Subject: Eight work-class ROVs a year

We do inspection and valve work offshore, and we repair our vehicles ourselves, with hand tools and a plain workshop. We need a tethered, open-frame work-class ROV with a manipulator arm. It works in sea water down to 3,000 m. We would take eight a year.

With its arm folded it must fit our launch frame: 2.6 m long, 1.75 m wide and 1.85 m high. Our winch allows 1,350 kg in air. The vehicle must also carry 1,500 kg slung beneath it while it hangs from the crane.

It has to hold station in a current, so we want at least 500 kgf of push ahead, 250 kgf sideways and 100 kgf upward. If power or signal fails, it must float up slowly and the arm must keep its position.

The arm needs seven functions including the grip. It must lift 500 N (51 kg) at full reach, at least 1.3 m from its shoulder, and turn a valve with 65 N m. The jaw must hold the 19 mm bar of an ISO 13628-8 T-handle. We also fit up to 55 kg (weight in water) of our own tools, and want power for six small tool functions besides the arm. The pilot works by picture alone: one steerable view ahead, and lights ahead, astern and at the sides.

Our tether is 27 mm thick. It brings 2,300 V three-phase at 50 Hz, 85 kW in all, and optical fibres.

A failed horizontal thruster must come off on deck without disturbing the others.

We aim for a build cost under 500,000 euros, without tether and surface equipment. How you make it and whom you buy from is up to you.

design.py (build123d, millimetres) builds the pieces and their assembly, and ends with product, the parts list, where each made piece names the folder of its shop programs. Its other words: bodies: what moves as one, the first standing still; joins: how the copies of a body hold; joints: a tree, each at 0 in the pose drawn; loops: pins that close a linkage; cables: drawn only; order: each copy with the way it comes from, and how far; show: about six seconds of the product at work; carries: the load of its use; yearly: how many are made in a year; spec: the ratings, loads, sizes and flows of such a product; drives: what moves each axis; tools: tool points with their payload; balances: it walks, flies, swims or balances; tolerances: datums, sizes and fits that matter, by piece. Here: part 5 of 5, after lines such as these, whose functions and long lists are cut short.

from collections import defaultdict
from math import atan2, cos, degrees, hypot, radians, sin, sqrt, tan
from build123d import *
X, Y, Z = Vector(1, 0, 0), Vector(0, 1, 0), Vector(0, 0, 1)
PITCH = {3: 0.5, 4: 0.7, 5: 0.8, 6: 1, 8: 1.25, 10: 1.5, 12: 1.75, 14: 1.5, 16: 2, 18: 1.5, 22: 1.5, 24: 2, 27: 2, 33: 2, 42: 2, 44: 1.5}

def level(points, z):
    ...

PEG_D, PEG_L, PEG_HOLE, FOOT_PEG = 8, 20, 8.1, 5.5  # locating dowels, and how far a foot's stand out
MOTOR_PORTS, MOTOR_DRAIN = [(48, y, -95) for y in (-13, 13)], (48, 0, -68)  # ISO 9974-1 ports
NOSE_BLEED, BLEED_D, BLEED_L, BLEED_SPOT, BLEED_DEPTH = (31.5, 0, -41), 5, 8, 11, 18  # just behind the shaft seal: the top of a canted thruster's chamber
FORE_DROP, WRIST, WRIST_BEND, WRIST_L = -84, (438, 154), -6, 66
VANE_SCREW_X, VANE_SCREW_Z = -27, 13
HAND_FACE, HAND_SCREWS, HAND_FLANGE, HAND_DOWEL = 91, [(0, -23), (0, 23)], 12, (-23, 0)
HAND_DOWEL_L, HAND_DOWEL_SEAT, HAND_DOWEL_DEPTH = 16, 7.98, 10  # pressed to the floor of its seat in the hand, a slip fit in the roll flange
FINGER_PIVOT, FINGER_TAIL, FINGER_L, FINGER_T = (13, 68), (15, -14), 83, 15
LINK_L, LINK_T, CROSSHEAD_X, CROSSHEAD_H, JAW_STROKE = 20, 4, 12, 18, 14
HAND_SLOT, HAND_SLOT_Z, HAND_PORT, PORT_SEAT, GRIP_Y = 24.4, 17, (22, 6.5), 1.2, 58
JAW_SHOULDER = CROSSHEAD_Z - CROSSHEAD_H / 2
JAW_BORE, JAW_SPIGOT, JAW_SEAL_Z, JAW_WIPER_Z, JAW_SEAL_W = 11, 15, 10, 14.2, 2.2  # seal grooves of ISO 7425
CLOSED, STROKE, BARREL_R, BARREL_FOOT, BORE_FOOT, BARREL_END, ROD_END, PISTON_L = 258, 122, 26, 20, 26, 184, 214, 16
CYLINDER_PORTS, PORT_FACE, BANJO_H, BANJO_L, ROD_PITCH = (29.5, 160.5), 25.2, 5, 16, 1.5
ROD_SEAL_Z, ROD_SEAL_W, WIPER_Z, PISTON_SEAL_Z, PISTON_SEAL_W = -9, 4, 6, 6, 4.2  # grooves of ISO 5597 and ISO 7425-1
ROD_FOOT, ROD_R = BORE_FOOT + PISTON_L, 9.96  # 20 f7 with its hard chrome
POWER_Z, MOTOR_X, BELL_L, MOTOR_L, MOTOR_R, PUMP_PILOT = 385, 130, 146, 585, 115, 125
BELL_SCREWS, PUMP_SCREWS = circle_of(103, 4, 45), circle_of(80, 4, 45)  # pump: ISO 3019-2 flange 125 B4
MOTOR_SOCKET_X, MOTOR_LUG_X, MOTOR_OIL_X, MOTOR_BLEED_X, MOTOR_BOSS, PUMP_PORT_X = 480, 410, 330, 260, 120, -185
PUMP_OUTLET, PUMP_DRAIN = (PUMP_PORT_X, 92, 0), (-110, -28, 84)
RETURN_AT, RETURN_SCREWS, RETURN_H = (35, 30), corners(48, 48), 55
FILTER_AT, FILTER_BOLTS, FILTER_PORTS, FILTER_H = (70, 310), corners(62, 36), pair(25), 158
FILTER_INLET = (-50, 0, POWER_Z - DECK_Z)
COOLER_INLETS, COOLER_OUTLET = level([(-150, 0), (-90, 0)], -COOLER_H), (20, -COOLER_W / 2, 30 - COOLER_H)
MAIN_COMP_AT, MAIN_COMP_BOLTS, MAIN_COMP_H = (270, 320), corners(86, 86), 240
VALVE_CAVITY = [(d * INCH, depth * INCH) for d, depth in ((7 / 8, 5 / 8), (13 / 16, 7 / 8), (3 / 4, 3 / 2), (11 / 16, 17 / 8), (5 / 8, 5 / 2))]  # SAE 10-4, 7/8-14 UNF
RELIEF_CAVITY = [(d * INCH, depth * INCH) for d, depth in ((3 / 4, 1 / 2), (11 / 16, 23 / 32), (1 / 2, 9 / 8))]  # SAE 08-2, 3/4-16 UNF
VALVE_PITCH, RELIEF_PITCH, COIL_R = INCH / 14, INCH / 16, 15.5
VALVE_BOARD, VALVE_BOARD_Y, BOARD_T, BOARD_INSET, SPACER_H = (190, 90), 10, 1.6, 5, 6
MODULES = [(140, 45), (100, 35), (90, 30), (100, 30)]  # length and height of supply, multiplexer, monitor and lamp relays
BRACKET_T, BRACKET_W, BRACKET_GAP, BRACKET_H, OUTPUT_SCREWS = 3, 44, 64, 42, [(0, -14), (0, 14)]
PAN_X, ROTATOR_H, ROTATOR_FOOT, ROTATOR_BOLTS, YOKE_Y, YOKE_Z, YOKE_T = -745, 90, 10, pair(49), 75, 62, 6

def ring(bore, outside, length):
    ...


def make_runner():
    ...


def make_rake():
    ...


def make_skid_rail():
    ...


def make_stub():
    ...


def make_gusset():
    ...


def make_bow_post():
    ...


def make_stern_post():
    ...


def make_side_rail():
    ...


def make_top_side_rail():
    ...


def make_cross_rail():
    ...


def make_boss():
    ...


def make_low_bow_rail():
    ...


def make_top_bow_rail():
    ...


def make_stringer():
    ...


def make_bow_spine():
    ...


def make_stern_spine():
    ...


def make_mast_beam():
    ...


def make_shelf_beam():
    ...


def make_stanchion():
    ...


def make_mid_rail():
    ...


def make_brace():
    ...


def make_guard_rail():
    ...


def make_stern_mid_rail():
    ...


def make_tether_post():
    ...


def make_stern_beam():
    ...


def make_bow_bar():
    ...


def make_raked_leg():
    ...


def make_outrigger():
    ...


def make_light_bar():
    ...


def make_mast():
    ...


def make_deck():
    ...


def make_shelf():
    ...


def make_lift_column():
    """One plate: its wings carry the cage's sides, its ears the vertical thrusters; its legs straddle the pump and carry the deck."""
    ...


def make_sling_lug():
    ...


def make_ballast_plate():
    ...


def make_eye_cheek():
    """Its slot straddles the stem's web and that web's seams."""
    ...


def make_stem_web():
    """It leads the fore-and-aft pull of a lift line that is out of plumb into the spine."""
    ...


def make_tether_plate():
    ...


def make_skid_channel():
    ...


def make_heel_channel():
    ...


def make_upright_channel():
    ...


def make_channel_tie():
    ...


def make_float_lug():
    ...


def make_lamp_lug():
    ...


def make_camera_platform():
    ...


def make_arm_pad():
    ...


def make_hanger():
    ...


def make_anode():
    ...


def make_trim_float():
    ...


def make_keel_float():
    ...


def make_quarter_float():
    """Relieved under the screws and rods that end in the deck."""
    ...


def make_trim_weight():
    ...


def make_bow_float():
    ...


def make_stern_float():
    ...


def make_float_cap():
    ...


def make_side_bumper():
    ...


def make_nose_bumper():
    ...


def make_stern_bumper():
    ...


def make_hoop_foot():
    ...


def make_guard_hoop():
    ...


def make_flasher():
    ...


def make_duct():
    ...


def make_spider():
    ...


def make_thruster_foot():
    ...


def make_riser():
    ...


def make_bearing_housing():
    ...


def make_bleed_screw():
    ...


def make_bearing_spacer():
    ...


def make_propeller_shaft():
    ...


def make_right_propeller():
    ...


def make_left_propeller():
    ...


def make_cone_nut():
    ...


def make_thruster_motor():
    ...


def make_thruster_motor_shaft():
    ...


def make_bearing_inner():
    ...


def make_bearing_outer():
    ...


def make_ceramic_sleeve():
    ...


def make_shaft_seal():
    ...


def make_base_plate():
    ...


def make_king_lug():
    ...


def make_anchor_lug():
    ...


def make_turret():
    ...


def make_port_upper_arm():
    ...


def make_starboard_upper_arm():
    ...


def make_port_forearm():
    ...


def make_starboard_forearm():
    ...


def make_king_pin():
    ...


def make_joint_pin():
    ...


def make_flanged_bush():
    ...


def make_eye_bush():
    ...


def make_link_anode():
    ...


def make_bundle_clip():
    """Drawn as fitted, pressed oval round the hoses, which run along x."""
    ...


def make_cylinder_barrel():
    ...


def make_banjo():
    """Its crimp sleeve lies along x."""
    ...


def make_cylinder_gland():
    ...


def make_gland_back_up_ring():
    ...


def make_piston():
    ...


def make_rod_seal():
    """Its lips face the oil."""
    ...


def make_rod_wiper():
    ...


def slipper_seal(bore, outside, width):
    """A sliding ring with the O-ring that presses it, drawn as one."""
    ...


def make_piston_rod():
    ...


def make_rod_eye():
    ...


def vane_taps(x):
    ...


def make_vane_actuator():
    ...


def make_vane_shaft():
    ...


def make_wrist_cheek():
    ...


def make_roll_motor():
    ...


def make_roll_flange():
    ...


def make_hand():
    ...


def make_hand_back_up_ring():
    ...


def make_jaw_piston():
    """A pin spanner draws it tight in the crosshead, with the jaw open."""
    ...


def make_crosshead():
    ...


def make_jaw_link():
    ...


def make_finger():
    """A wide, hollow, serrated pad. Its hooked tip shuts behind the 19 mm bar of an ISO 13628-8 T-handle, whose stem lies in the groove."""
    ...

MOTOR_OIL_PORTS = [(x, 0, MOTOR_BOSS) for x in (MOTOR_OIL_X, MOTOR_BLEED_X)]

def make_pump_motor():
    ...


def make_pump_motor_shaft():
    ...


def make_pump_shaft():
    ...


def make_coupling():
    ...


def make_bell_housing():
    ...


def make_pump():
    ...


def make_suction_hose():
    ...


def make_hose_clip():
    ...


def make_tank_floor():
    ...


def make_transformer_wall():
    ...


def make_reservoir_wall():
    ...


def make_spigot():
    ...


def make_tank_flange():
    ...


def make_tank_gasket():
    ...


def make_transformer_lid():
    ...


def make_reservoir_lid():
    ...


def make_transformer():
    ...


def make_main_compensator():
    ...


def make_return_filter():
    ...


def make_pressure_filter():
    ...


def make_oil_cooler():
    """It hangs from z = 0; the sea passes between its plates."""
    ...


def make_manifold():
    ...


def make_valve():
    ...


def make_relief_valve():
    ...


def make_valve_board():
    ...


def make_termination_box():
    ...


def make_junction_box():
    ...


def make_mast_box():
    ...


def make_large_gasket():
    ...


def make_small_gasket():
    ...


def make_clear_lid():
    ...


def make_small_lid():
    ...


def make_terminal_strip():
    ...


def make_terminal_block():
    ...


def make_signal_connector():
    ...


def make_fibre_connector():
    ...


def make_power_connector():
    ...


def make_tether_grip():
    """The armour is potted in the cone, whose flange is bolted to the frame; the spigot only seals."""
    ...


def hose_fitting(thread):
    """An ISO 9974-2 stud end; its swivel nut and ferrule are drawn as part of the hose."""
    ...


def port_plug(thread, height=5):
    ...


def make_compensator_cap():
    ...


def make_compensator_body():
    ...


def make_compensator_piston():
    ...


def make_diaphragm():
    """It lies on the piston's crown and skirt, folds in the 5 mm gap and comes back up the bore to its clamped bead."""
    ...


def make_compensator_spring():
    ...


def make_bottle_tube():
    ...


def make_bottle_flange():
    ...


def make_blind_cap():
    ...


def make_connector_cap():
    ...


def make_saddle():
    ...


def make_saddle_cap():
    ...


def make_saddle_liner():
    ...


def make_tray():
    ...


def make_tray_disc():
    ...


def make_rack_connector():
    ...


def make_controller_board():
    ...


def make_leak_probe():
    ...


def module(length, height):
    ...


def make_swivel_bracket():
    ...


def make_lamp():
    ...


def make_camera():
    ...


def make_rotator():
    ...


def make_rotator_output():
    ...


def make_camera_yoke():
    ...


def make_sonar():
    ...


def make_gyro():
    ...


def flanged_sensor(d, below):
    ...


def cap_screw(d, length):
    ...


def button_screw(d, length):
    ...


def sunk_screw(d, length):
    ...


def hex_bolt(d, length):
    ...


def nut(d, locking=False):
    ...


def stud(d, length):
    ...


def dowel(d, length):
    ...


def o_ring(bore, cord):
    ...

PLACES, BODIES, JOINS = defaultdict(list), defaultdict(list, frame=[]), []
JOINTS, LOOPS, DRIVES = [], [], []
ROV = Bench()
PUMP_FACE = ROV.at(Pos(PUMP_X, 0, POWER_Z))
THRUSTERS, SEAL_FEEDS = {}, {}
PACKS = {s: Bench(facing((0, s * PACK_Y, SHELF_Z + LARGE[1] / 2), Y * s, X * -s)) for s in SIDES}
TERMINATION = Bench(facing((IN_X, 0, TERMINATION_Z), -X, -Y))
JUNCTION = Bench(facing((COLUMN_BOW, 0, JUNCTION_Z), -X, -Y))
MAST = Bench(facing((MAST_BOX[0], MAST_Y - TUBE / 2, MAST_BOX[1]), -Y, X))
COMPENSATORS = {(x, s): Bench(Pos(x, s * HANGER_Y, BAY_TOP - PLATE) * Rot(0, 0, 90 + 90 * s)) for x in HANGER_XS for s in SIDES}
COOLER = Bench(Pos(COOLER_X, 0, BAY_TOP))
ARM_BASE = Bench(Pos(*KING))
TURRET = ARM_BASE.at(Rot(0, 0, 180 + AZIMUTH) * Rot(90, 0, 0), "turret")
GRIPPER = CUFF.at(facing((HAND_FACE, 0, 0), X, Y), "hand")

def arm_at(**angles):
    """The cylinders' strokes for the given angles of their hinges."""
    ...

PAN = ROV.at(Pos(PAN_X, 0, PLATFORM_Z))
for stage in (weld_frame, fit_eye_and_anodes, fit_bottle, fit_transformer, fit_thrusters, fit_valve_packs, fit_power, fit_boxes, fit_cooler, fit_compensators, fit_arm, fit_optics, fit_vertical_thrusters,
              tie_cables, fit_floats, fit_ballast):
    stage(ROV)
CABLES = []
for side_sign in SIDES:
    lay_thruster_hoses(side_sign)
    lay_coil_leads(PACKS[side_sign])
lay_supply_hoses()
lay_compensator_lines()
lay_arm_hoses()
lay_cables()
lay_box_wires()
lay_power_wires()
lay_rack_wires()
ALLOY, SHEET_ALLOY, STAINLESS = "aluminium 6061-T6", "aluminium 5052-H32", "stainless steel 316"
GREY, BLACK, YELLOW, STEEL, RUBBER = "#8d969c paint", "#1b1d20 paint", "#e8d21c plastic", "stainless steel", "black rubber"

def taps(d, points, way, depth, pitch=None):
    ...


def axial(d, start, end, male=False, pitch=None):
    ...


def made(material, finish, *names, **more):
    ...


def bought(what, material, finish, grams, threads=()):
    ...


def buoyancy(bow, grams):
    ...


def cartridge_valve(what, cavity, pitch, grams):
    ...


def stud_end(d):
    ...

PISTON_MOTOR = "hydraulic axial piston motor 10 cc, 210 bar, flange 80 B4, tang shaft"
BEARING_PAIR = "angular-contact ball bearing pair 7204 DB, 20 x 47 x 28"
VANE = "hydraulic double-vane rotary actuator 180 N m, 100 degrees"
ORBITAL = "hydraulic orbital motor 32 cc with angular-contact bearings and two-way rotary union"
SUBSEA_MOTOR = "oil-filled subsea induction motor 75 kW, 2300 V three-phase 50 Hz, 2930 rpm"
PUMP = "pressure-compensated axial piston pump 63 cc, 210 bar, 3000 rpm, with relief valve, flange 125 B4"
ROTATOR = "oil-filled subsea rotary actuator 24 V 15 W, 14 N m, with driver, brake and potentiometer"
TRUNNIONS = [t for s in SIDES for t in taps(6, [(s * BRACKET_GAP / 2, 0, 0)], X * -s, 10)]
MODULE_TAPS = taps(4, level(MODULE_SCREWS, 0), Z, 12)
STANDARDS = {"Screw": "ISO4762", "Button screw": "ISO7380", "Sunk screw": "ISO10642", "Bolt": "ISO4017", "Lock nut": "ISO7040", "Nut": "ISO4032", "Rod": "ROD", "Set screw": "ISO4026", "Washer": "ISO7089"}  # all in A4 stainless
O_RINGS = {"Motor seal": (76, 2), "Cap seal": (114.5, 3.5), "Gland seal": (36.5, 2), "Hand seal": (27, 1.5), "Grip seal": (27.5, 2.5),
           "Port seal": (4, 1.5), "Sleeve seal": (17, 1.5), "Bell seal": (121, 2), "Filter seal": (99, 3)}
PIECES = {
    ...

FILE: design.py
    **made(STAINLESS, STEEL, "Piston rod", threads=axial(16, 26.5, ROD_FOOT - 3.15, True, ROD_PITCH) + axial(16, 236, ROD_END + 3.15, True, ROD_PITCH)),
    **made(STAINLESS, STEEL, "Rod eye", threads=taps(16, [(ROD_END - CLOSED, 0, 0)], X, 24.5, ROD_PITCH)),
    **made(STAINLESS, STEEL, "Jaw piston", threads=axial(10, 50, JAW_SHOULDER + 3.15, True)),
    **made(STAINLESS, STEEL, "Crosshead", threads=taps(10, [(0, -CROSSHEAD_H / 2, 0)], Y, CROSSHEAD_H)),
    **made("phosphor bronze", "bronze", "Cylinder gland", threads=axial(44, -12, -3.15, True)),
    **made("phosphor bronze", "bronze", "Piston", threads=axial(16, 0, PISTON_L, pitch=ROD_PITCH)),
    **made("stainless steel 304", STEEL, "Compensator spring"),
    **made("HDPE", "black plastic", "Duct"),
    **made("acetal (POM)", "black plastic", "Compensator body", "Compensator piston", "Tray disc"),
    **made("acrylic", "clear", "Clear lid"),
    **made("rubber EPDM", RUBBER, "Side bumper", "Nose bumper", "Stern bumper"),
    **made("rubber NBR", RUBBER, "Large gasket", "Small gasket", "Tank gasket"),
    **made("FR4", "green plastic", "Valve board", "Controller board"),
    "Bow float": buoyancy(True, 221000),
    "Stern float": buoyancy(False, 152000),
    "Trim float": bought("syntactic foam trim block 320 x 125 x 350, 416 kg/m3, 3,000 m", "resin", BLACK, 5700),
    "Keel float": bought("syntactic foam trim block 700 x 340 x 46, 416 kg/m3, 3,000 m", "resin", BLACK, 4500),
    "Quarter float": bought("syntactic foam trim block 400 x 420 x 46, 416 kg/m3, 3,000 m", "resin", BLACK, 3200),
    "Thruster motor": bought(PISTON_MOTOR, "cast iron", "black paint", 4600, taps(14, [*MOTOR_PORTS, MOTOR_DRAIN], -X, 13)),
    "Thruster motor shaft": bought(PISTON_MOTOR, "alloy steel 42CrMo4", "steel", 190),
    "Bearing inner": bought(BEARING_PAIR, "bearing steel 100Cr6", "steel", 70),
    "Bearing outer": bought(BEARING_PAIR, "bearing steel 100Cr6", "steel", 150),
    "Ceramic sleeve": bought("ceramic shaft wear sleeve 20 x 25 x 24", "ceramic", "white plastic", 16),
    "Shaft seal": bought("pressure-rated radial shaft seal with dirt lip 25 x 42 x 7, 5 bar, stainless spring", "rubber FKM", RUBBER, 8),
    "Vane actuator": bought(VANE, STAINLESS, "black paint", 950, [t for points, way in vane_taps(VANE_SCREW_X) for t in taps(8, points, way, 12)]),
    "Vane shaft": bought(VANE, STAINLESS, STEEL, 250),
    "Roll motor": bought(ORBITAL, STAINLESS, "black paint", 850, [t for points, way in vane_taps(WRIST_L + VANE_SCREW_X) for t in taps(8, points, way, 12)]),
    "Roll flange": bought(ORBITAL, STAINLESS, STEEL, 400, taps(8, level(HAND_SCREWS, 0), -Z, 10)),
    "Flanged bush": bought("flanged PTFE-lined bronze plain bush 25 x 28 x 16.5", "phosphor bronze", "bronze", 22),
    "Eye bush": bought("PTFE-lined bronze plain bush 16 x 18 x 20", "phosphor bronze", "bronze", 8),
    "Finger bush": bought("PTFE-lined bronze plain bush 10 x 12 x 15", "phosphor bronze", "bronze", 4.4),
    "Link bush": bought("PTFE-lined bronze plain bush 8 x 10 x 15", "phosphor bronze", "bronze", 3.6),
    "Finger spacer": bought("bronze spacer 10.1 x 16 x 4.5", "phosphor bronze", "bronze", 4.8),
    "Expander plug": bought("ball expander plug 4 x 4, 350 bar, drawn as set", STAINLESS, STEEL, 0.4),
    "Drilling plug": bought("ball expander plug 8 x 8, 350 bar, drawn as set", STAINLESS, STEEL, 3),
    "Gland back-up ring": {**bought("scarf-cut PTFE back-up ring 36.8 x 40 x 1.4", "PTFE", "white plastic", 0.6), "flexible": True},
    "Hand back-up ring": {**bought("scarf-cut PTFE back-up ring 27.6 x 30 x 1", "PTFE", "white plastic", 0.24), "flexible": True},
    "Rod seal": bought("polyurethane U-cup rod seal 20 x 25 x 4, 400 bar", "TPU", "blue plastic", 0.7),
    "Rod wiper": bought("polyurethane rod wiper seal 20 x 28 x 4", "TPU", "blue plastic", 1.5),
    "Piston seal": bought("double-acting polyurethane piston seal with energiser 40 x 29 x 4.2, 250 bar", "TPU", "blue plastic", 3),
    "Jaw rod seal": bought("polyurethane rod seal with energiser 14 x 18.9 x 2.2, 250 bar", "TPU", "blue plastic", 0.3),
    "Jaw wiper": bought("polyurethane rod wiper seal 14 x 18 x 2", "TPU", "blue plastic", 0.2),
    "Jaw piston seal": bought("double-acting polyurethane piston seal with energiser 22 x 17.1 x 2.2, 250 bar", "TPU", "blue plastic", 0.4),
    "Banjo": bought("crimped banjo hose fitting with hollow screw M5 and sealing rings", STAINLESS, STEEL, 11, axial(5, 0, -5, True)),
    "Pump motor": bought(SUBSEA_MOTOR, STAINLESS, "dark grey paint", 140000, taps(12, [(MOTOR_X, y, z) for y, z in BELL_SCREWS], X, 24)
                         + taps(24, [(MOTOR_SOCKET_X, 0, MOTOR_BOSS)], -Z, 16) + taps(14, MOTOR_OIL_PORTS, -Z, 13)),
    "Pump motor shaft": bought(SUBSEA_MOTOR, "alloy steel 42CrMo4", "steel", 2900),
    "Pump": bought(PUMP, "cast iron", "dark grey paint", 26000, taps(33, [PUMP_OUTLET], -Y, 19) + taps(14, [PUMP_DRAIN], Y, 13)),
    "Pump shaft": bought(PUMP, "alloy steel 42CrMo4", "steel", 1000),
    "Coupling": bought("jaw coupling size 42 with keyed clamp hubs, bores 32 and 38", "steel C45", "steel", 4200),
    "Pressure filter": bought("hydraulic pressure filter 10 micron, 210 bar, 200 L/min, with bypass", STAINLESS, "dark grey paint", 9000, taps(27, level(FILTER_PORTS, FILTER_H), -Z, 17) + taps(33, [FILTER_INLET], X, 19)),
    "Return filter": bought("tank-top hydraulic return filter 10 micron, 200 L/min, with bypass", ALLOY, "dark grey paint", 2400, taps(42, [(0, 0, RETURN_H)], -Z, 22)),
    "Oil cooler": bought("submerged plate oil cooler 0.6 m2, 200 L/min, 16 bar, anodised", ALLOY, BLACK, 5500, taps(33, COOLER_INLETS, Z, 19) + taps(42, [COOLER_OUTLET], Y, 22)),
    "Main compensator": bought("spring-loaded subsea oil compensator 3.5 L, 0.5 bar, with relief valve, filled", "acetal (POM)", "black plastic", 8500, taps(22, [(0, 0, MAIN_COMP_H)], -Z, 15)),
    "Suction hose": bought("wire-reinforced suction hose SAE 100R4, 60 x 72", "rubber NBR", RUBBER, 850),
    "Hose clip": bought("bolted hose clip 68-73", STAINLESS, STEEL, 70),
    "Bundle clip": bought("rubber-lined P-clip 40 x 20, for M8", STAINLESS, RUBBER, 45),
    "Valve": cartridge_valve("proportional 4/3 cartridge valve SAE 10-4, 24 V 8 W, 23 L/min, motor spool: A and B open to tank at centre", VALVE_CAVITY, VALVE_PITCH, 300),
    "Arm valve": cartridge_valve("proportional 4/3 cartridge valve SAE 10-4, 24 V 8 W, 4 L/min, closed centre, load holding", VALVE_CAVITY, VALVE_PITCH, 300),
    "Wrist valve": cartridge_valve("proportional 4/3 cartridge valve SAE 10-4, 24 V 8 W, 1 L/min, closed centre, load holding", VALVE_CAVITY, VALVE_PITCH, 300),
    "Relief valve": cartridge_valve("bidirectional relief cartridge SAE 08-2, set to 230 bar", RELIEF_CAVITY, RELIEF_PITCH, 90),
    "Azimuth relief valve": cartridge_valve("bidirectional relief cartridge SAE 08-2, set to 70 bar", RELIEF_CAVITY, RELIEF_PITCH, 90),
    "Vent valve": bought("subsea pressure relief valve M14 x 1.5 with seal, opens outward at 0.7 bar, takes a vacuum-test adapter", STAINLESS, STEEL, 35, stud_end(14)),
    "Port plug": bought("port plug M14 x 1.5 with seal, ISO 9974-4", STAINLESS, STEEL, 22, stud_end(14)),
    "Bleed screw": bought("bleed screw M5 x 8 with sealing ring", STAINLESS, STEEL, 2.5, axial(BLEED_D, 0, -BLEED_L, True)),
    "Gallery plug": bought("port plug M22 x 1.5 with seal, ISO 9974-4", STAINLESS, STEEL, 58, stud_end(22)),
    **{f"Hose fitting M{d}": bought(f"hose fitting, stud M{d} x {PITCH[d]} with face seal, ISO 9974-2", STAINLESS, STEEL, grams, stud_end(d)) for d, grams in ((14, 36), (22, 70), (27, 100), (33, 165), (42, 250))},
    "Earth lug": bought("earth ring lug M5, tinned", "copper", "copper", 1),
    "Lock washer": bought("serrated lock washer DIN 6798 A 5.3", STAINLESS, STEEL, 0.4),

    "Leak probe": bought("self-adhesive water leak probe", "PA6", "grey plastic", 4),
    "Lid washer": bought("wide washer DIN 9021 6.4 x 18 x 1.6", STAINLESS, STEEL, 2.8),
    "Diaphragm": bought("fabric-reinforced rolling diaphragm, bore 110, piston 100, stroke 100", "rubber NBR", RUBBER, 35),
    "Transformer": bought("oil-immersed transformer 2300 V to 110 V, 1.6 kVA, 50 Hz, fused on both sides", "electrical steel M400-50A", "copper", 17500),
    "Terminal strip": bought("terminal strip, 8 two-tier ways", "PA6", "grey plastic", 110),
    "Terminal block": bought("terminal block, 3 ways, 3.6 kV 40 A, for use under oil", "PA6", "grey plastic", 150),
    "Fibre connector": bought("keyed bulkhead optical connector with plug, M14 x 1.5, one single-mode fibre", STAINLESS, "black plastic", 45, axial(14, 0, -12, True)),
    "Signal connector": bought("keyed subsea bulkhead connector with plug, M14 x 1.5, 16 contacts, 300 V 6.3 A", STAINLESS, "black plastic", 45, axial(14, 0, -12, True)),
    "Supply connector": bought("keyed subsea bulkhead connector with plug, M14 x 1.5, 3 contacts, 300 V 16 A", STAINLESS, "black plastic", 45, axial(14, 0, -12, True)),
    "Power connector": bought("keyed bulkhead power connector with plug, M24 x 2, 3 kV 40 A", STAINLESS, "black plastic", 220, axial(24, 0, -12, True)),
    "Tether grip": bought("flanged, potted tether grip and penetrator with bend restrictor, 27 mm", STAINLESS, "black plastic", 1300),
    "Rack connector": bought("keyed panel connector with plug, 44 contacts and one fibre, 300 V 16 A", "PA6", "grey plastic", 70),
    "Power supply": bought("power supply module 110 V to 24 V 600 W, fused", ALLOY, "aluminium", 800, MODULE_TAPS),
    "Fibre multiplexer": bought("fibre multiplexer 24 V 10 W, 6 video and 8 isolated, fault-protected serial channels", ALLOY, "blue paint", 300, MODULE_TAPS),
    "Insulation monitor": bought("insulation monitor 24 V 3 W", "PC", "grey plastic", 180, MODULE_TAPS),
    "Lamp relay module": bought("relay module, three two-pole 110 V circuits with a fast 4 A fuse each, 24 V 1.5 W, RS-485", "PC", "grey plastic", 200, MODULE_TAPS),
    "Lamp": bought("subsea LED lamp 110 V 100 W, 0-10 V dimming, 3,000 m", ALLOY, BLACK, 700, TRUNNIONS),
    "Camera": bought("subsea colour camera 24 V 6 W, 3,000 m", "titanium grade 2", "dark grey paint", 800, TRUNNIONS),
    "Rotator": bought(ROTATOR, ALLOY, BLACK, 1300),
    "Rotator output": bought(ROTATOR, STAINLESS, STEEL, 450, taps(6, level(OUTPUT_SCREWS, ROTATOR_H), -Z, 12)),
    "Sonar": bought("scanning sonar head 24 V 10 W, 3,000 m", ALLOY, "white paint", 1100, axial(8, 0, 18)),
    "Gyro": bought("subsea fibre-optic gyro 24 V 12 W, 3,000 m", "titanium grade 2", "dark grey paint", 8000),
    "Altimeter": bought("acoustic altimeter 24 V 3 W, 3,000 m", "titanium grade 2", "dark grey paint", 900),
    "Depth sensor": bought("depth sensor 24 V 1 W, 400 bar", "titanium grade 2", "dark grey paint", 500),
    "Flasher": bought("xenon flasher beacon 24 V 2 W, 3,000 m", ALLOY, BLACK, 700, axial(24, 0, -7, True)),
    "Anode": bought("aluminium-zinc-indium anode 0.33 kg", "aluminium A356", "aluminium", 330),
    "Link anode": bought("zinc anode with M6 stud, 17 across flats", "zinc", "zinc steel", 26, axial(6, 0, -8, True)),
    "Channel tie": bought("cable tie 9 x 220", "PA6", "black plastic", 3),
    "Trim weight": bought("lead trim weight 7.6 kg", "lead", "dark grey paint", 7600),
    "Saddle liner": bought("self-adhesive rubber tape 24 x 2", "rubber CR", RUBBER, 32),
    "Board spacer": bought("nylon spacer 3.2 x 6 x 6", "PA6", "white plastic", 0.14),
    "Float washer": bought("wide washer DIN 9021 13 x 37 x 3", STAINLESS, STEEL, 22),
    "Wide washer": bought("wide washer DIN 9021 10.5 x 30 x 2.5", STAINLESS, STEEL, 12),
    "Standoff": {"bought": "STANDOFF M3x8"},
    **{name: {"bought": "ISO2338 " + size, "material": STAINLESS, "finish": STEEL} for name, size in (("Drive pin", "6x40"), ("Cylinder pin", "16x50"), ("Anchor pin", "16x70"), ("Finger pin", "10x50"), ("Link pin", "8x24"),
       ("Hand dowel", f"{PEG_D}x{HAND_DOWEL_L}"), ("Rack dowel", "4x16"), ("Locating dowel", f"{PEG_D}x{PEG_L}"))},
    **{name: {"bought": f"ORING {bore}x{cord}", "material": "rubber NBR"} for name, (bore, cord) in O_RINGS.items()},
    **{name: {"bought": name.replace(kind, standard), "material": STAINLESS, "finish": STEEL} for name in PLACES for kind, standard in STANDARDS.items() if name.startswith(kind + " M")},
}


def copies(name, piece):
    return [place * piece for place in PLACES[name]]


if __name__ == "__main__":
    assembly = Compound(children=[
        *copies("Runner", make_runner()),  # Runner
        *copies("Rake", make_rake()),  # Rake
        *copies("Skid rail", make_skid_rail()),  # Skid rail
        *copies("Stub", make_stub()),  # Stub
        *copies("Gusset", make_gusset()),  # Gusset
        *copies("Bow post", make_bow_post()),  # Bow post
        *copies("Stern post", make_stern_post()),  # Stern post
        *copies("Side rail", make_side_rail()),  # Side rail
        *copies("Top side rail", make_top_side_rail()),  # Top side rail
        *copies("Cross rail", make_cross_rail()),  # Cross rail
        *copies("Low bow rail", make_low_bow_rail()),  # Low bow rail
        *copies("Top bow rail", make_top_bow_rail()),  # Top bow rail
        *copies("Stringer", make_stringer()),  # Stringer
        *copies("Bow spine", make_bow_spine()),  # Bow spine
        *copies("Stern spine", make_stern_spine()),  # Stern spine
        *copies("Mast beam", make_mast_beam()),  # Mast beam
        *copies("Boss", make_boss()),  # Boss
        *copies("Sling lug", make_sling_lug()),  # Sling lug
        *copies("Ballast plate", make_ballast_plate()),  # Ballast plate
        *copies("Shelf beam", make_shelf_beam()),  # Shelf beam
        *copies("Stanchion", make_stanchion()),  # Stanchion
        *copies("Mid rail", make_mid_rail()),  # Mid rail
        *copies("Brace", make_brace()),  # Brace
        *copies("Guard rail", make_guard_rail()),  # Guard rail
        *copies("Stern mid rail", make_stern_mid_rail()),  # Stern mid rail
        *copies("Tether post", make_tether_post()),  # Tether post
        *copies("Stern beam", make_stern_beam()),  # Stern beam
        *copies("Bow bar", make_bow_bar()),  # Bow bar
        *copies("Raked leg", make_raked_leg()),  # Raked leg
        *copies("Outrigger", make_outrigger()),  # Outrigger
        *copies("Light bar", make_light_bar()),  # Light bar
        *copies("Mast", make_mast()),  # Mast
        *copies("Deck", make_deck()),  # Deck
        *copies("Shelf", make_shelf()),  # Shelf
        *copies("Lift column", make_lift_column()),  # Lift column
        *copies("Stem web", make_stem_web()),  # Stem web
        *copies("Tether plate", make_tether_plate()),  # Tether plate
        *copies("Skid channel", make_skid_channel()),  # Skid channel
        *copies("Heel channel", make_heel_channel()),  # Heel channel
        *copies("Upright channel", make_upright_channel()),  # Upright channel
        *copies("Lamp lug", make_lamp_lug()),  # Lamp lug
        *copies("Camera platform", make_camera_platform()),  # Camera platform
        *copies("Arm pad", make_arm_pad()),  # Arm pad
        *copies("Hanger", make_hanger()),  # Hanger
        *copies("Saddle", make_saddle()),  # Saddle
        *copies("Saddle cap", make_saddle_cap()),  # Saddle cap
        *copies("Float lug", make_float_lug()),  # Float lug
        *copies("Spider", make_spider()),  # Spider
        *copies("Thruster foot", make_thruster_foot()),  # Thruster foot
        *copies("Riser", make_riser()),  # Riser
        *copies("Bearing housing", make_bearing_housing()),  # Bearing housing
        *copies("Base plate", make_base_plate()),  # Base plate
        *copies("King lug", make_king_lug()),  # King lug
        *copies("Anchor lug", make_anchor_lug()),  # Anchor lug
        *copies("Turret", make_turret()),  # Turret
        *copies("Port upper arm", make_port_upper_arm()),  # Port upper arm
        *copies("Starboard upper arm", make_starboard_upper_arm()),  # Starboard upper arm
        *copies("Port forearm", make_port_forearm()),  # Port forearm
        *copies("Starboard forearm", make_starboard_forearm()),  # Starboard forearm
        *copies("Hand", make_hand()),  # Hand
        *copies("Bell housing", make_bell_housing()),  # Bell housing
        *copies("Tank floor", make_tank_floor()),  # Tank floor
        *copies("Transformer wall", make_transformer_wall()),  # Transformer wall
        *copies("Tank flange", make_tank_flange()),  # Tank flange
        *copies("Transformer lid", make_transformer_lid()),  # Transformer lid
        *copies("Reservoir wall", make_reservoir_wall()),  # Reservoir wall
        *copies("Reservoir lid", make_reservoir_lid()),  # Reservoir lid
        *copies("Spigot", make_spigot()),  # Spigot
        *copies("Termination box", make_termination_box()),  # Termination box
        *copies("Junction box", make_junction_box()),  # Junction box
        *copies("Mast box", make_mast_box()),  # Mast box
        *copies("Small lid", make_small_lid()),  # Small lid
        *copies("Compensator cap", make_compensator_cap()),  # Compensator cap
        *copies("Manifold", make_manifold()),  # Manifold
        *copies("Bottle tube", make_bottle_tube()),  # Bottle tube
        *copies("Bottle flange", make_bottle_flange()),  # Bottle flange
        *copies("Blind cap", make_blind_cap()),  # Blind cap
        *copies("Connector cap", make_connector_cap()),  # Connector cap
        *copies("Bearing spacer", make_bearing_spacer()),  # Bearing spacer
        *copies("Tray", make_tray()),  # Tray
        *copies("Camera yoke", make_camera_yoke()),  # Camera yoke
        *copies("Right propeller", make_right_propeller()),  # Right propeller
        *copies("Left propeller", make_left_propeller()),  # Left propeller
        *copies("Eye cheek", make_eye_cheek()),  # Eye cheek
        *copies("Hoop foot", make_hoop_foot()),  # Hoop foot
        *copies("Guard hoop", make_guard_hoop()),  # Guard hoop
        *copies("King pin", make_king_pin()),  # King pin
        *copies("Joint pin", make_joint_pin()),  # Joint pin
        *copies("Wrist cheek", make_wrist_cheek()),  # Wrist cheek
        *copies("Finger", make_finger()),  # Finger
        *copies("Jaw link", make_jaw_link()),  # Jaw link
        *copies("Swivel bracket", make_swivel_bracket()),  # Swivel bracket
        *copies("Propeller shaft", make_propeller_shaft()),  # Propeller shaft
        *copies("Cone nut", make_cone_nut()),  # Cone nut
        *copies("Float cap", make_float_cap()),  # Float cap
        *copies("Cylinder barrel", make_cylinder_barrel()),  # Cylinder barrel
        *copies("Piston rod", make_piston_rod()),  # Piston rod
        *copies("Rod eye", make_rod_eye()),  # Rod eye
        *copies("Jaw piston", make_jaw_piston()),  # Jaw piston
        *copies("Crosshead", make_crosshead()),  # Crosshead
        *copies("Cylinder gland", make_cylinder_gland()),  # Cylinder gland
        *copies("Piston", make_piston()),  # Piston
        *copies("Compensator spring", make_compensator_spring()),  # Compensator spring
        *copies("Bow float", make_bow_float()),  # Bow float
        *copies("Stern float", make_stern_float()),  # Stern float
        *copies("Duct", make_duct()),  # Duct
        *copies("Compensator body", make_compensator_body()),  # Compensator body
        *copies("Compensator piston", make_compensator_piston()),  # Compensator piston
        *copies("Tray disc", make_tray_disc()),  # Tray disc
        *copies("Clear lid", make_clear_lid()),  # Clear lid
        *copies("Side bumper", make_side_bumper()),  # Side bumper
        *copies("Nose bumper", make_nose_bumper()),  # Nose bumper
        *copies("Stern bumper", make_stern_bumper()),  # Stern bumper
        *copies("Large gasket", make_large_gasket()),  # Large gasket
        *copies("Small gasket", make_small_gasket()),  # Small gasket
        *copies("Tank gasket", make_tank_gasket()),  # Tank gasket
        *copies("Valve board", make_valve_board()),  # Valve board
        *copies("Controller board", make_controller_board()),  # Controller board
        *copies("Trim float", make_trim_float()),  # Trim float
        *copies("Keel float", make_keel_float()),  # Keel float
        *copies("Quarter float", make_quarter_float()),  # Quarter float
        *copies("Thruster motor", make_thruster_motor()),  # Thruster motor
        *copies("Thruster motor shaft", make_thruster_motor_shaft()),  # Thruster motor shaft
        *copies("Bearing inner", make_bearing_inner()),  # Bearing inner
        *copies("Bearing outer", make_bearing_outer()),  # Bearing outer
        *copies("Ceramic sleeve", make_ceramic_sleeve()),  # Ceramic sleeve
        *copies("Shaft seal", make_shaft_seal()),  # Shaft seal
        *copies("Vane actuator", make_vane_actuator()),  # Vane actuator
        *copies("Vane shaft", make_vane_shaft()),  # Vane shaft
        *copies("Roll motor", make_roll_motor()),  # Roll motor
        *copies("Roll flange", make_roll_flange()),  # Roll flange
        *copies("Flanged bush", make_flanged_bush()),  # Flanged bush
        *copies("Eye bush", make_eye_bush()),  # Eye bush
        *copies("Finger bush", ring(10.06, 12, FINGER_T)),  # Finger bush
        *copies("Link bush", ring(8.06, 10, FINGER_T)),  # Link bush
        *copies("Finger spacer", ring(10.1, 16, 4.5)),  # Finger spacer
        *copies("Expander plug", dowel(4.08, 4)),  # Expander plug
        *copies("Banjo", make_banjo()),  # Banjo
        *copies("Pump motor", make_pump_motor()),  # Pump motor
        *copies("Pump motor shaft", make_pump_motor_shaft()),  # Pump motor shaft
        *copies("Pump", make_pump()),  # Pump
        *copies("Pump shaft", make_pump_shaft()),  # Pump shaft
        *copies("Coupling", make_coupling()),  # Coupling
        *copies("Pressure filter", make_pressure_filter()),  # Pressure filter
        *copies("Return filter", make_return_filter()),  # Return filter
        *copies("Oil cooler", make_oil_cooler()),  # Oil cooler
        *copies("Main compensator", make_main_compensator()),  # Main compensator
        *copies("Suction hose", make_suction_hose()),  # Suction hose
        *copies("Hose clip", make_hose_clip()),  # Hose clip
        *copies("Bundle clip", make_bundle_clip()),  # Bundle clip
        *copies("Valve", make_valve()),  # Valve
        *copies("Arm valve", make_valve()),  # Arm valve
        *copies("Wrist valve", make_valve()),  # Wrist valve
        *copies("Relief valve", make_relief_valve()),  # Relief valve
        *copies("Azimuth relief valve", make_relief_valve()),  # Azimuth relief valve
        *copies("Vent valve", port_plug(14, 14)),  # Vent valve
        *copies("Gallery plug", port_plug(22)),  # Gallery plug
        *copies("Drilling plug", dowel(8.08, 8)),  # Drilling plug
        *copies("Port plug", port_plug(14)),  # Port plug
        *copies("Bleed screw", make_bleed_screw()),  # Bleed screw
        *copies("Hose fitting M14", hose_fitting(14)),  # Hose fitting M14
        *copies("Hose fitting M22", hose_fitting(22)),  # Hose fitting M22
        *copies("Hose fitting M27", hose_fitting(27)),  # Hose fitting M27
        *copies("Hose fitting M33", hose_fitting(33)),  # Hose fitting M33
        *copies("Hose fitting M42", hose_fitting(42)),  # Hose fitting M42
        *copies("Earth lug", ring(5.3, 12, 1)),  # Earth lug
        *copies("Lock washer", ring(5.3, 10, 1)),  # Lock washer
        *copies("Leak probe", make_leak_probe()),  # Leak probe
        *copies("Lid washer", ring(6.4, 18, 1.6)),  # Lid washer
        *copies("Diaphragm", make_diaphragm()),  # Diaphragm
        *copies("Transformer", make_transformer()),  # Transformer
        *copies("Terminal strip", make_terminal_strip()),  # Terminal strip
        *copies("Terminal block", make_terminal_block()),  # Terminal block
        *copies("Fibre connector", make_fibre_connector()),  # Fibre connector
        *copies("Signal connector", make_signal_connector()),  # Signal connector
        *copies("Supply connector", make_signal_connector()),  # Supply connector
        *copies("Rack connector", make_rack_connector()),  # Rack connector
        *copies("Power connector", make_power_connector()),  # Power connector
        *copies("Tether grip", make_tether_grip()),  # Tether grip
        *copies("Power supply", module(*MODULES[0])),  # Power supply
        *copies("Fibre multiplexer", module(*MODULES[1])),  # Fibre multiplexer
        *copies("Insulation monitor", module(*MODULES[2])),  # Insulation monitor
        *copies("Lamp relay module", module(*MODULES[3])),  # Lamp relay module
        *copies("Lamp", make_lamp()),  # Lamp
        *copies("Camera", make_camera()),  # Camera
        *copies("Rotator", make_rotator()),  # Rotator
        *copies("Rotator output", make_rotator_output()),  # Rotator output
        *copies("Sonar", make_sonar()),  # Sonar
        *copies("Gyro", make_gyro()),  # Gyro
        *copies("Altimeter", flanged_sensor(50, 50)),  # Altimeter
        *copies("Depth sensor", flanged_sensor(36, 0)),  # Depth sensor
        *copies("Flasher", make_flasher()),  # Flasher
        *copies("Anode", make_anode()),  # Anode
        *copies("Link anode", make_link_anode()),  # Link anode
        *copies("Channel tie", make_channel_tie()),  # Channel tie
        *copies("Trim weight", make_trim_weight()),  # Trim weight
        *copies("Saddle liner", make_saddle_liner()),  # Saddle liner
        *copies("Board spacer", ring(3.2, 6, SPACER_H)),  # Board spacer
        *copies("Float washer", ring(13, 37, 3)),  # Float washer
        *copies("Wide washer", ring(10.5, 30, 2.5)),  # Wide washer
        *copies("Standoff", ring(3, 4.2, 8)),  # Standoff
        *copies("Drive pin", dowel(6, 40)),  # Drive pin
        *copies("Cylinder pin", dowel(16, 50)),  # Cylinder pin
        *copies("Anchor pin", dowel(16, 70)),  # Anchor pin
        *copies("Finger pin", dowel(10, 50)),  # Finger pin
        *copies("Link pin", dowel(8, 24)),  # Link pin
        *copies("Hand dowel", dowel(PEG_D, HAND_DOWEL_L)),  # Hand dowel
        *copies("Rack dowel", dowel(4, 16)),  # Rack dowel
        *copies("Locating dowel", dowel(PEG_D, PEG_L)),  # Locating dowel
        *copies("Motor seal", o_ring(*O_RINGS["Motor seal"])),  # Motor seal
        *copies("Cap seal", o_ring(*O_RINGS["Cap seal"])),  # Cap seal
        *copies("Piston seal", slipper_seal(29, 40, PISTON_SEAL_W)),  # Piston seal
        *copies("Gland seal", o_ring(*O_RINGS["Gland seal"])),  # Gland seal
        *copies("Gland back-up ring", make_gland_back_up_ring()),  # Gland back-up ring
        *copies("Rod seal", make_rod_seal()),  # Rod seal
        *copies("Rod wiper", make_rod_wiper()),  # Rod wiper
        *copies("Hand seal", o_ring(*O_RINGS["Hand seal"])),  # Hand seal
        *copies("Hand back-up ring", make_hand_back_up_ring()),  # Hand back-up ring
        *copies("Jaw rod seal", slipper_seal(14, 18.9, JAW_SEAL_W)),  # Jaw rod seal
        *copies("Jaw wiper", slipper_seal(14, 18, 2)),  # Jaw wiper
        *copies("Jaw piston seal", slipper_seal(17.1, 2 * JAW_BORE, JAW_SEAL_W)),  # Jaw piston seal
        *copies("Port seal", o_ring(*O_RINGS["Port seal"])),  # Port seal
        *copies("Sleeve seal", o_ring(*O_RINGS["Sleeve seal"])),  # Sleeve seal
        *copies("Bell seal", o_ring(*O_RINGS["Bell seal"])),  # Bell seal
        *copies("Filter seal", o_ring(*O_RINGS["Filter seal"])),  # Filter seal
        *copies("Grip seal", o_ring(*O_RINGS["Grip seal"])),  # Grip seal
        *copies("Bolt M20x70", hex_bolt(20, 70)),  # Bolt M20x70
        *copies("Lock nut M20", nut(20, locking=True)),  # Lock nut M20
        *copies("Screw M8x25", cap_screw(8, 25)),  # Screw M8x25
        *copies("Screw M8x30", cap_screw(8, 30)),  # Screw M8x30
        *copies("Screw M5x10", cap_screw(5, 10)),  # Screw M5x10
        *copies("Screw M5x12", cap_screw(5, 12)),  # Screw M5x12
        *copies("Screw M3x8", cap_screw(3, 8)),  # Screw M3x8
        *copies("Screw M4x12", cap_screw(4, 12)),  # Screw M4x12
        *copies("Screw M8x60", cap_screw(8, 60)),  # Screw M8x60
        *copies("Screw M8x16", cap_screw(8, 16)),  # Screw M8x16
        *copies("Screw M6x25", cap_screw(6, 25)),  # Screw M6x25
        *copies("Bolt M8x25", hex_bolt(8, 25)),  # Bolt M8x25
        *copies("Screw M8x75", cap_screw(8, 75)),  # Screw M8x75
        *copies("Set screw M6x20", stud(6, 20)),  # Set screw M6x20
        *copies("Screw M6x35", cap_screw(6, 35)),  # Screw M6x35
        *copies("Screw M12x70", cap_screw(12, 70)),  # Screw M12x70
        *copies("Lock nut M12", nut(12, locking=True)),  # Lock nut M12
        *copies("Screw M12x120", cap_screw(12, 120)),  # Screw M12x120
        *copies("Screw M3x16", cap_screw(3, 16)),  # Screw M3x16
        *copies("Screw M10x30", cap_screw(10, 30)),  # Screw M10x30
        *copies("Screw M12x40", cap_screw(12, 40)),  # Screw M12x40
        *copies("Screw M12x35", cap_screw(12, 35)),  # Screw M12x35
        *copies("Screw M6x16", cap_screw(6, 16)),  # Screw M6x16
        *copies("Screw M8x20", cap_screw(8, 20)),  # Screw M8x20
        *copies("Rod M12x380", stud(12, 380)),  # Rod M12x380
        *copies("Screw M8x35", cap_screw(8, 35)),  # Screw M8x35
        *copies("Screw M6x90", cap_screw(6, 90)),  # Screw M6x90
        *copies("Set screw M5x6", stud(5, 6)),  # Set screw M5x6
        *copies("Button screw M10x16", button_screw(10, 16)),  # Button screw M10x16
        *copies("Screw M8x45", cap_screw(8, 45)),  # Screw M8x45
        *copies("Sunk screw M8x20", sunk_screw(8, 20)),  # Sunk screw M8x20
        *copies("Sunk screw M8x16", sunk_screw(8, 16)),  # Sunk screw M8x16
        *copies("Washer M16", ring(17, 30, 3)),  # Washer M16
        *copies("Screw M16x35", cap_screw(16, 35)),  # Screw M16x35
        *copies("Button screw M8x12", button_screw(8, 12)),  # Button screw M8x12
        *copies("Button screw M6x12", button_screw(6, 12)),  # Button screw M6x12
        *copies("Sunk screw M8x40", sunk_screw(8, 40)),  # Sunk screw M8x40
        *copies("Rod M12x360", stud(12, 360)),  # Rod M12x360
        *copies("Rod M12x457", stud(12, 457)),  # Rod M12x457
        *copies("Screw M10x60", cap_screw(10, 60)),  # Screw M10x60
        *copies("Screw M10x70", cap_screw(10, 70)),  # Screw M10x70
    ])

product = {
    "name": "Work-class subsea ROV",
    "yearly": 8,
    "pieces": PIECES,
    "bodies": BODIES,
    "joins": JOINS,  # every screw, stud and cap without a lock nut is set with thread-locker, which is not listed as glue
    # Each link's pin seats are reamed through both halves, dowelled and screwed together. The halves are marked and stay a pair; their screws are drawn tight once the pins are in.
    "tolerances": {"together": [["Port upper arm", "Starboard upper arm"], ["Port forearm", "Starboard forearm"]]},
    "joints": JOINTS,
    "loops": LOOPS,
    "drives": DRIVES,
    "tools": [{"on": "Hand-1", "at": GRIPPER.point(0, 0, FINGER_PIVOT[1] + GRIP_Y), "payload_kg": 51}],
    "balances": True,
    # It floats level and 2 to 3 kg light with nine trim weights; without them it carries 62 kg in water. On the hook it lifts 1,500 kg under the sling lugs.
    "carries": [{"on": ["Sling lug-1", "Sling lug-2"], "newtons": 14700}],
    # Rails
    #   2300 V three-phase, 26 A, fused and insulation-monitored at the surface: tether, terminal block; on to the pump motor (25 A, 20 mm cable) and the transformer (0.7 A, 14 mm cable)
    #   Earth: the tether's fourth core to a stud in the termination box; from there a core in each power cable to motor, transformer tank and bottle, and a bond to the deck
    #   110 V, slow 16 A fuse: transformer, 10 mm cable to the bottle; feeds the 24 V supply (3 A) and the lamp relays: three switched circuits, a fast 4 A fuse each, for 2 + 2 + 3 lamps (0.9 A each)
    #   24 V, 15 A fuse on the controller board: junction box 3 A behind 5 A, mast box 0.25 A behind 1 A, and through the board's relay 4 A to each valve pack behind its own 6.3 A
    #   5 V, 0.5 A: a converter on each board
    #   Oil, 210 bar, 185 L/min, enough for eight thrusters at full speed: reservoir, 60 mm suction hose, pump, DN25, pressure filter, DN19 to each manifold, DN25 to the cooler, DN32, return filter
    #   Compensating oil, 0.14 to 0.39 bar over the sea, relief at 0.7, six circuits: junction and mast boxes; transformer; termination box; valve packs; motor and bell housing; thruster bearings
    # Drivers and inputs
    #   Pump motor: contactor and overload relay at the surface
    #   Ten thruster motors, 23 L/min: one proportional valve each in the pack of their side, two 14 mm hoses, a drain and an oil line to the bearings
    #   48 valve coils, 0.33 A: one MOSFET each on the valve boards, each with an 8 mm cable, an isolated RS-485 channel of the multiplexer and an oil temperature sensor
    #   Pan and tilt rotators (own drivers, brakes and potentiometers), sonar, gyro, altimeter, depth sensor: 24 V, a 7 mm cable each from the junction box; head, sonar and navigation have an isolated channel each
    #   Cameras: 24 V and video to the multiplexer; lamps: 110 V from their relay, 0 to 10 V from the controller board; flasher: 24 V; a 7 mm cable each from the junction or mast box
    #   Leak probe and insulation monitor: inputs of the controller board
    # Stop: the button at the surface opens the tether's contactor. Without the run signal the relay drops, the valves centre and the arm locks.
    "cables": CABLES,
    "order": ROV.steps,
    "show": [
        {"move": {**{name: 720 for name in THRUSTERS}, "pump": 720, "pan": 35, "tilt": 20, **arm_at(azimuth=-25, elbow=60), "jaw": -JAW_STROKE}, "seconds": 1.5},
        {"move": {**{name: 1440 for name in THRUSTERS}, "pump": 1440, **arm_at(azimuth=25, shoulder=-35, elbow=85), "wrist pitch": 40, "wrist yaw": 25, "pan": 0}, "seconds": 1.5},
        {"move": {**{name: 1800 for name in THRUSTERS}, "pump": 1800, "jaw": -3}, "seconds": 0.8},
        {"move": {**{name: 2520 for name in THRUSTERS}, "pump": 2520, "wrist roll": 270}, "seconds": 1.5},
        {"move": {**{name: 2880 for name in THRUSTERS}, "pump": 2880, "jaw": -JAW_STROKE}, "seconds": 0.7},
        {"move": {**{name: 3600 for name in THRUSTERS}, "pump": 3600, **arm_at(azimuth=0, shoulder=0, elbow=0), "wrist pitch": 0, "wrist yaw": 0, "wrist roll": 360, "jaw": 0, "tilt": 0}, "seconds": 2},
    ],
    "spec": {"grams": 1200000, "volts": 2300, "watts": 85000, "loads": [{"in": "Cylinder barrel-2", "bar": 210}]},
}
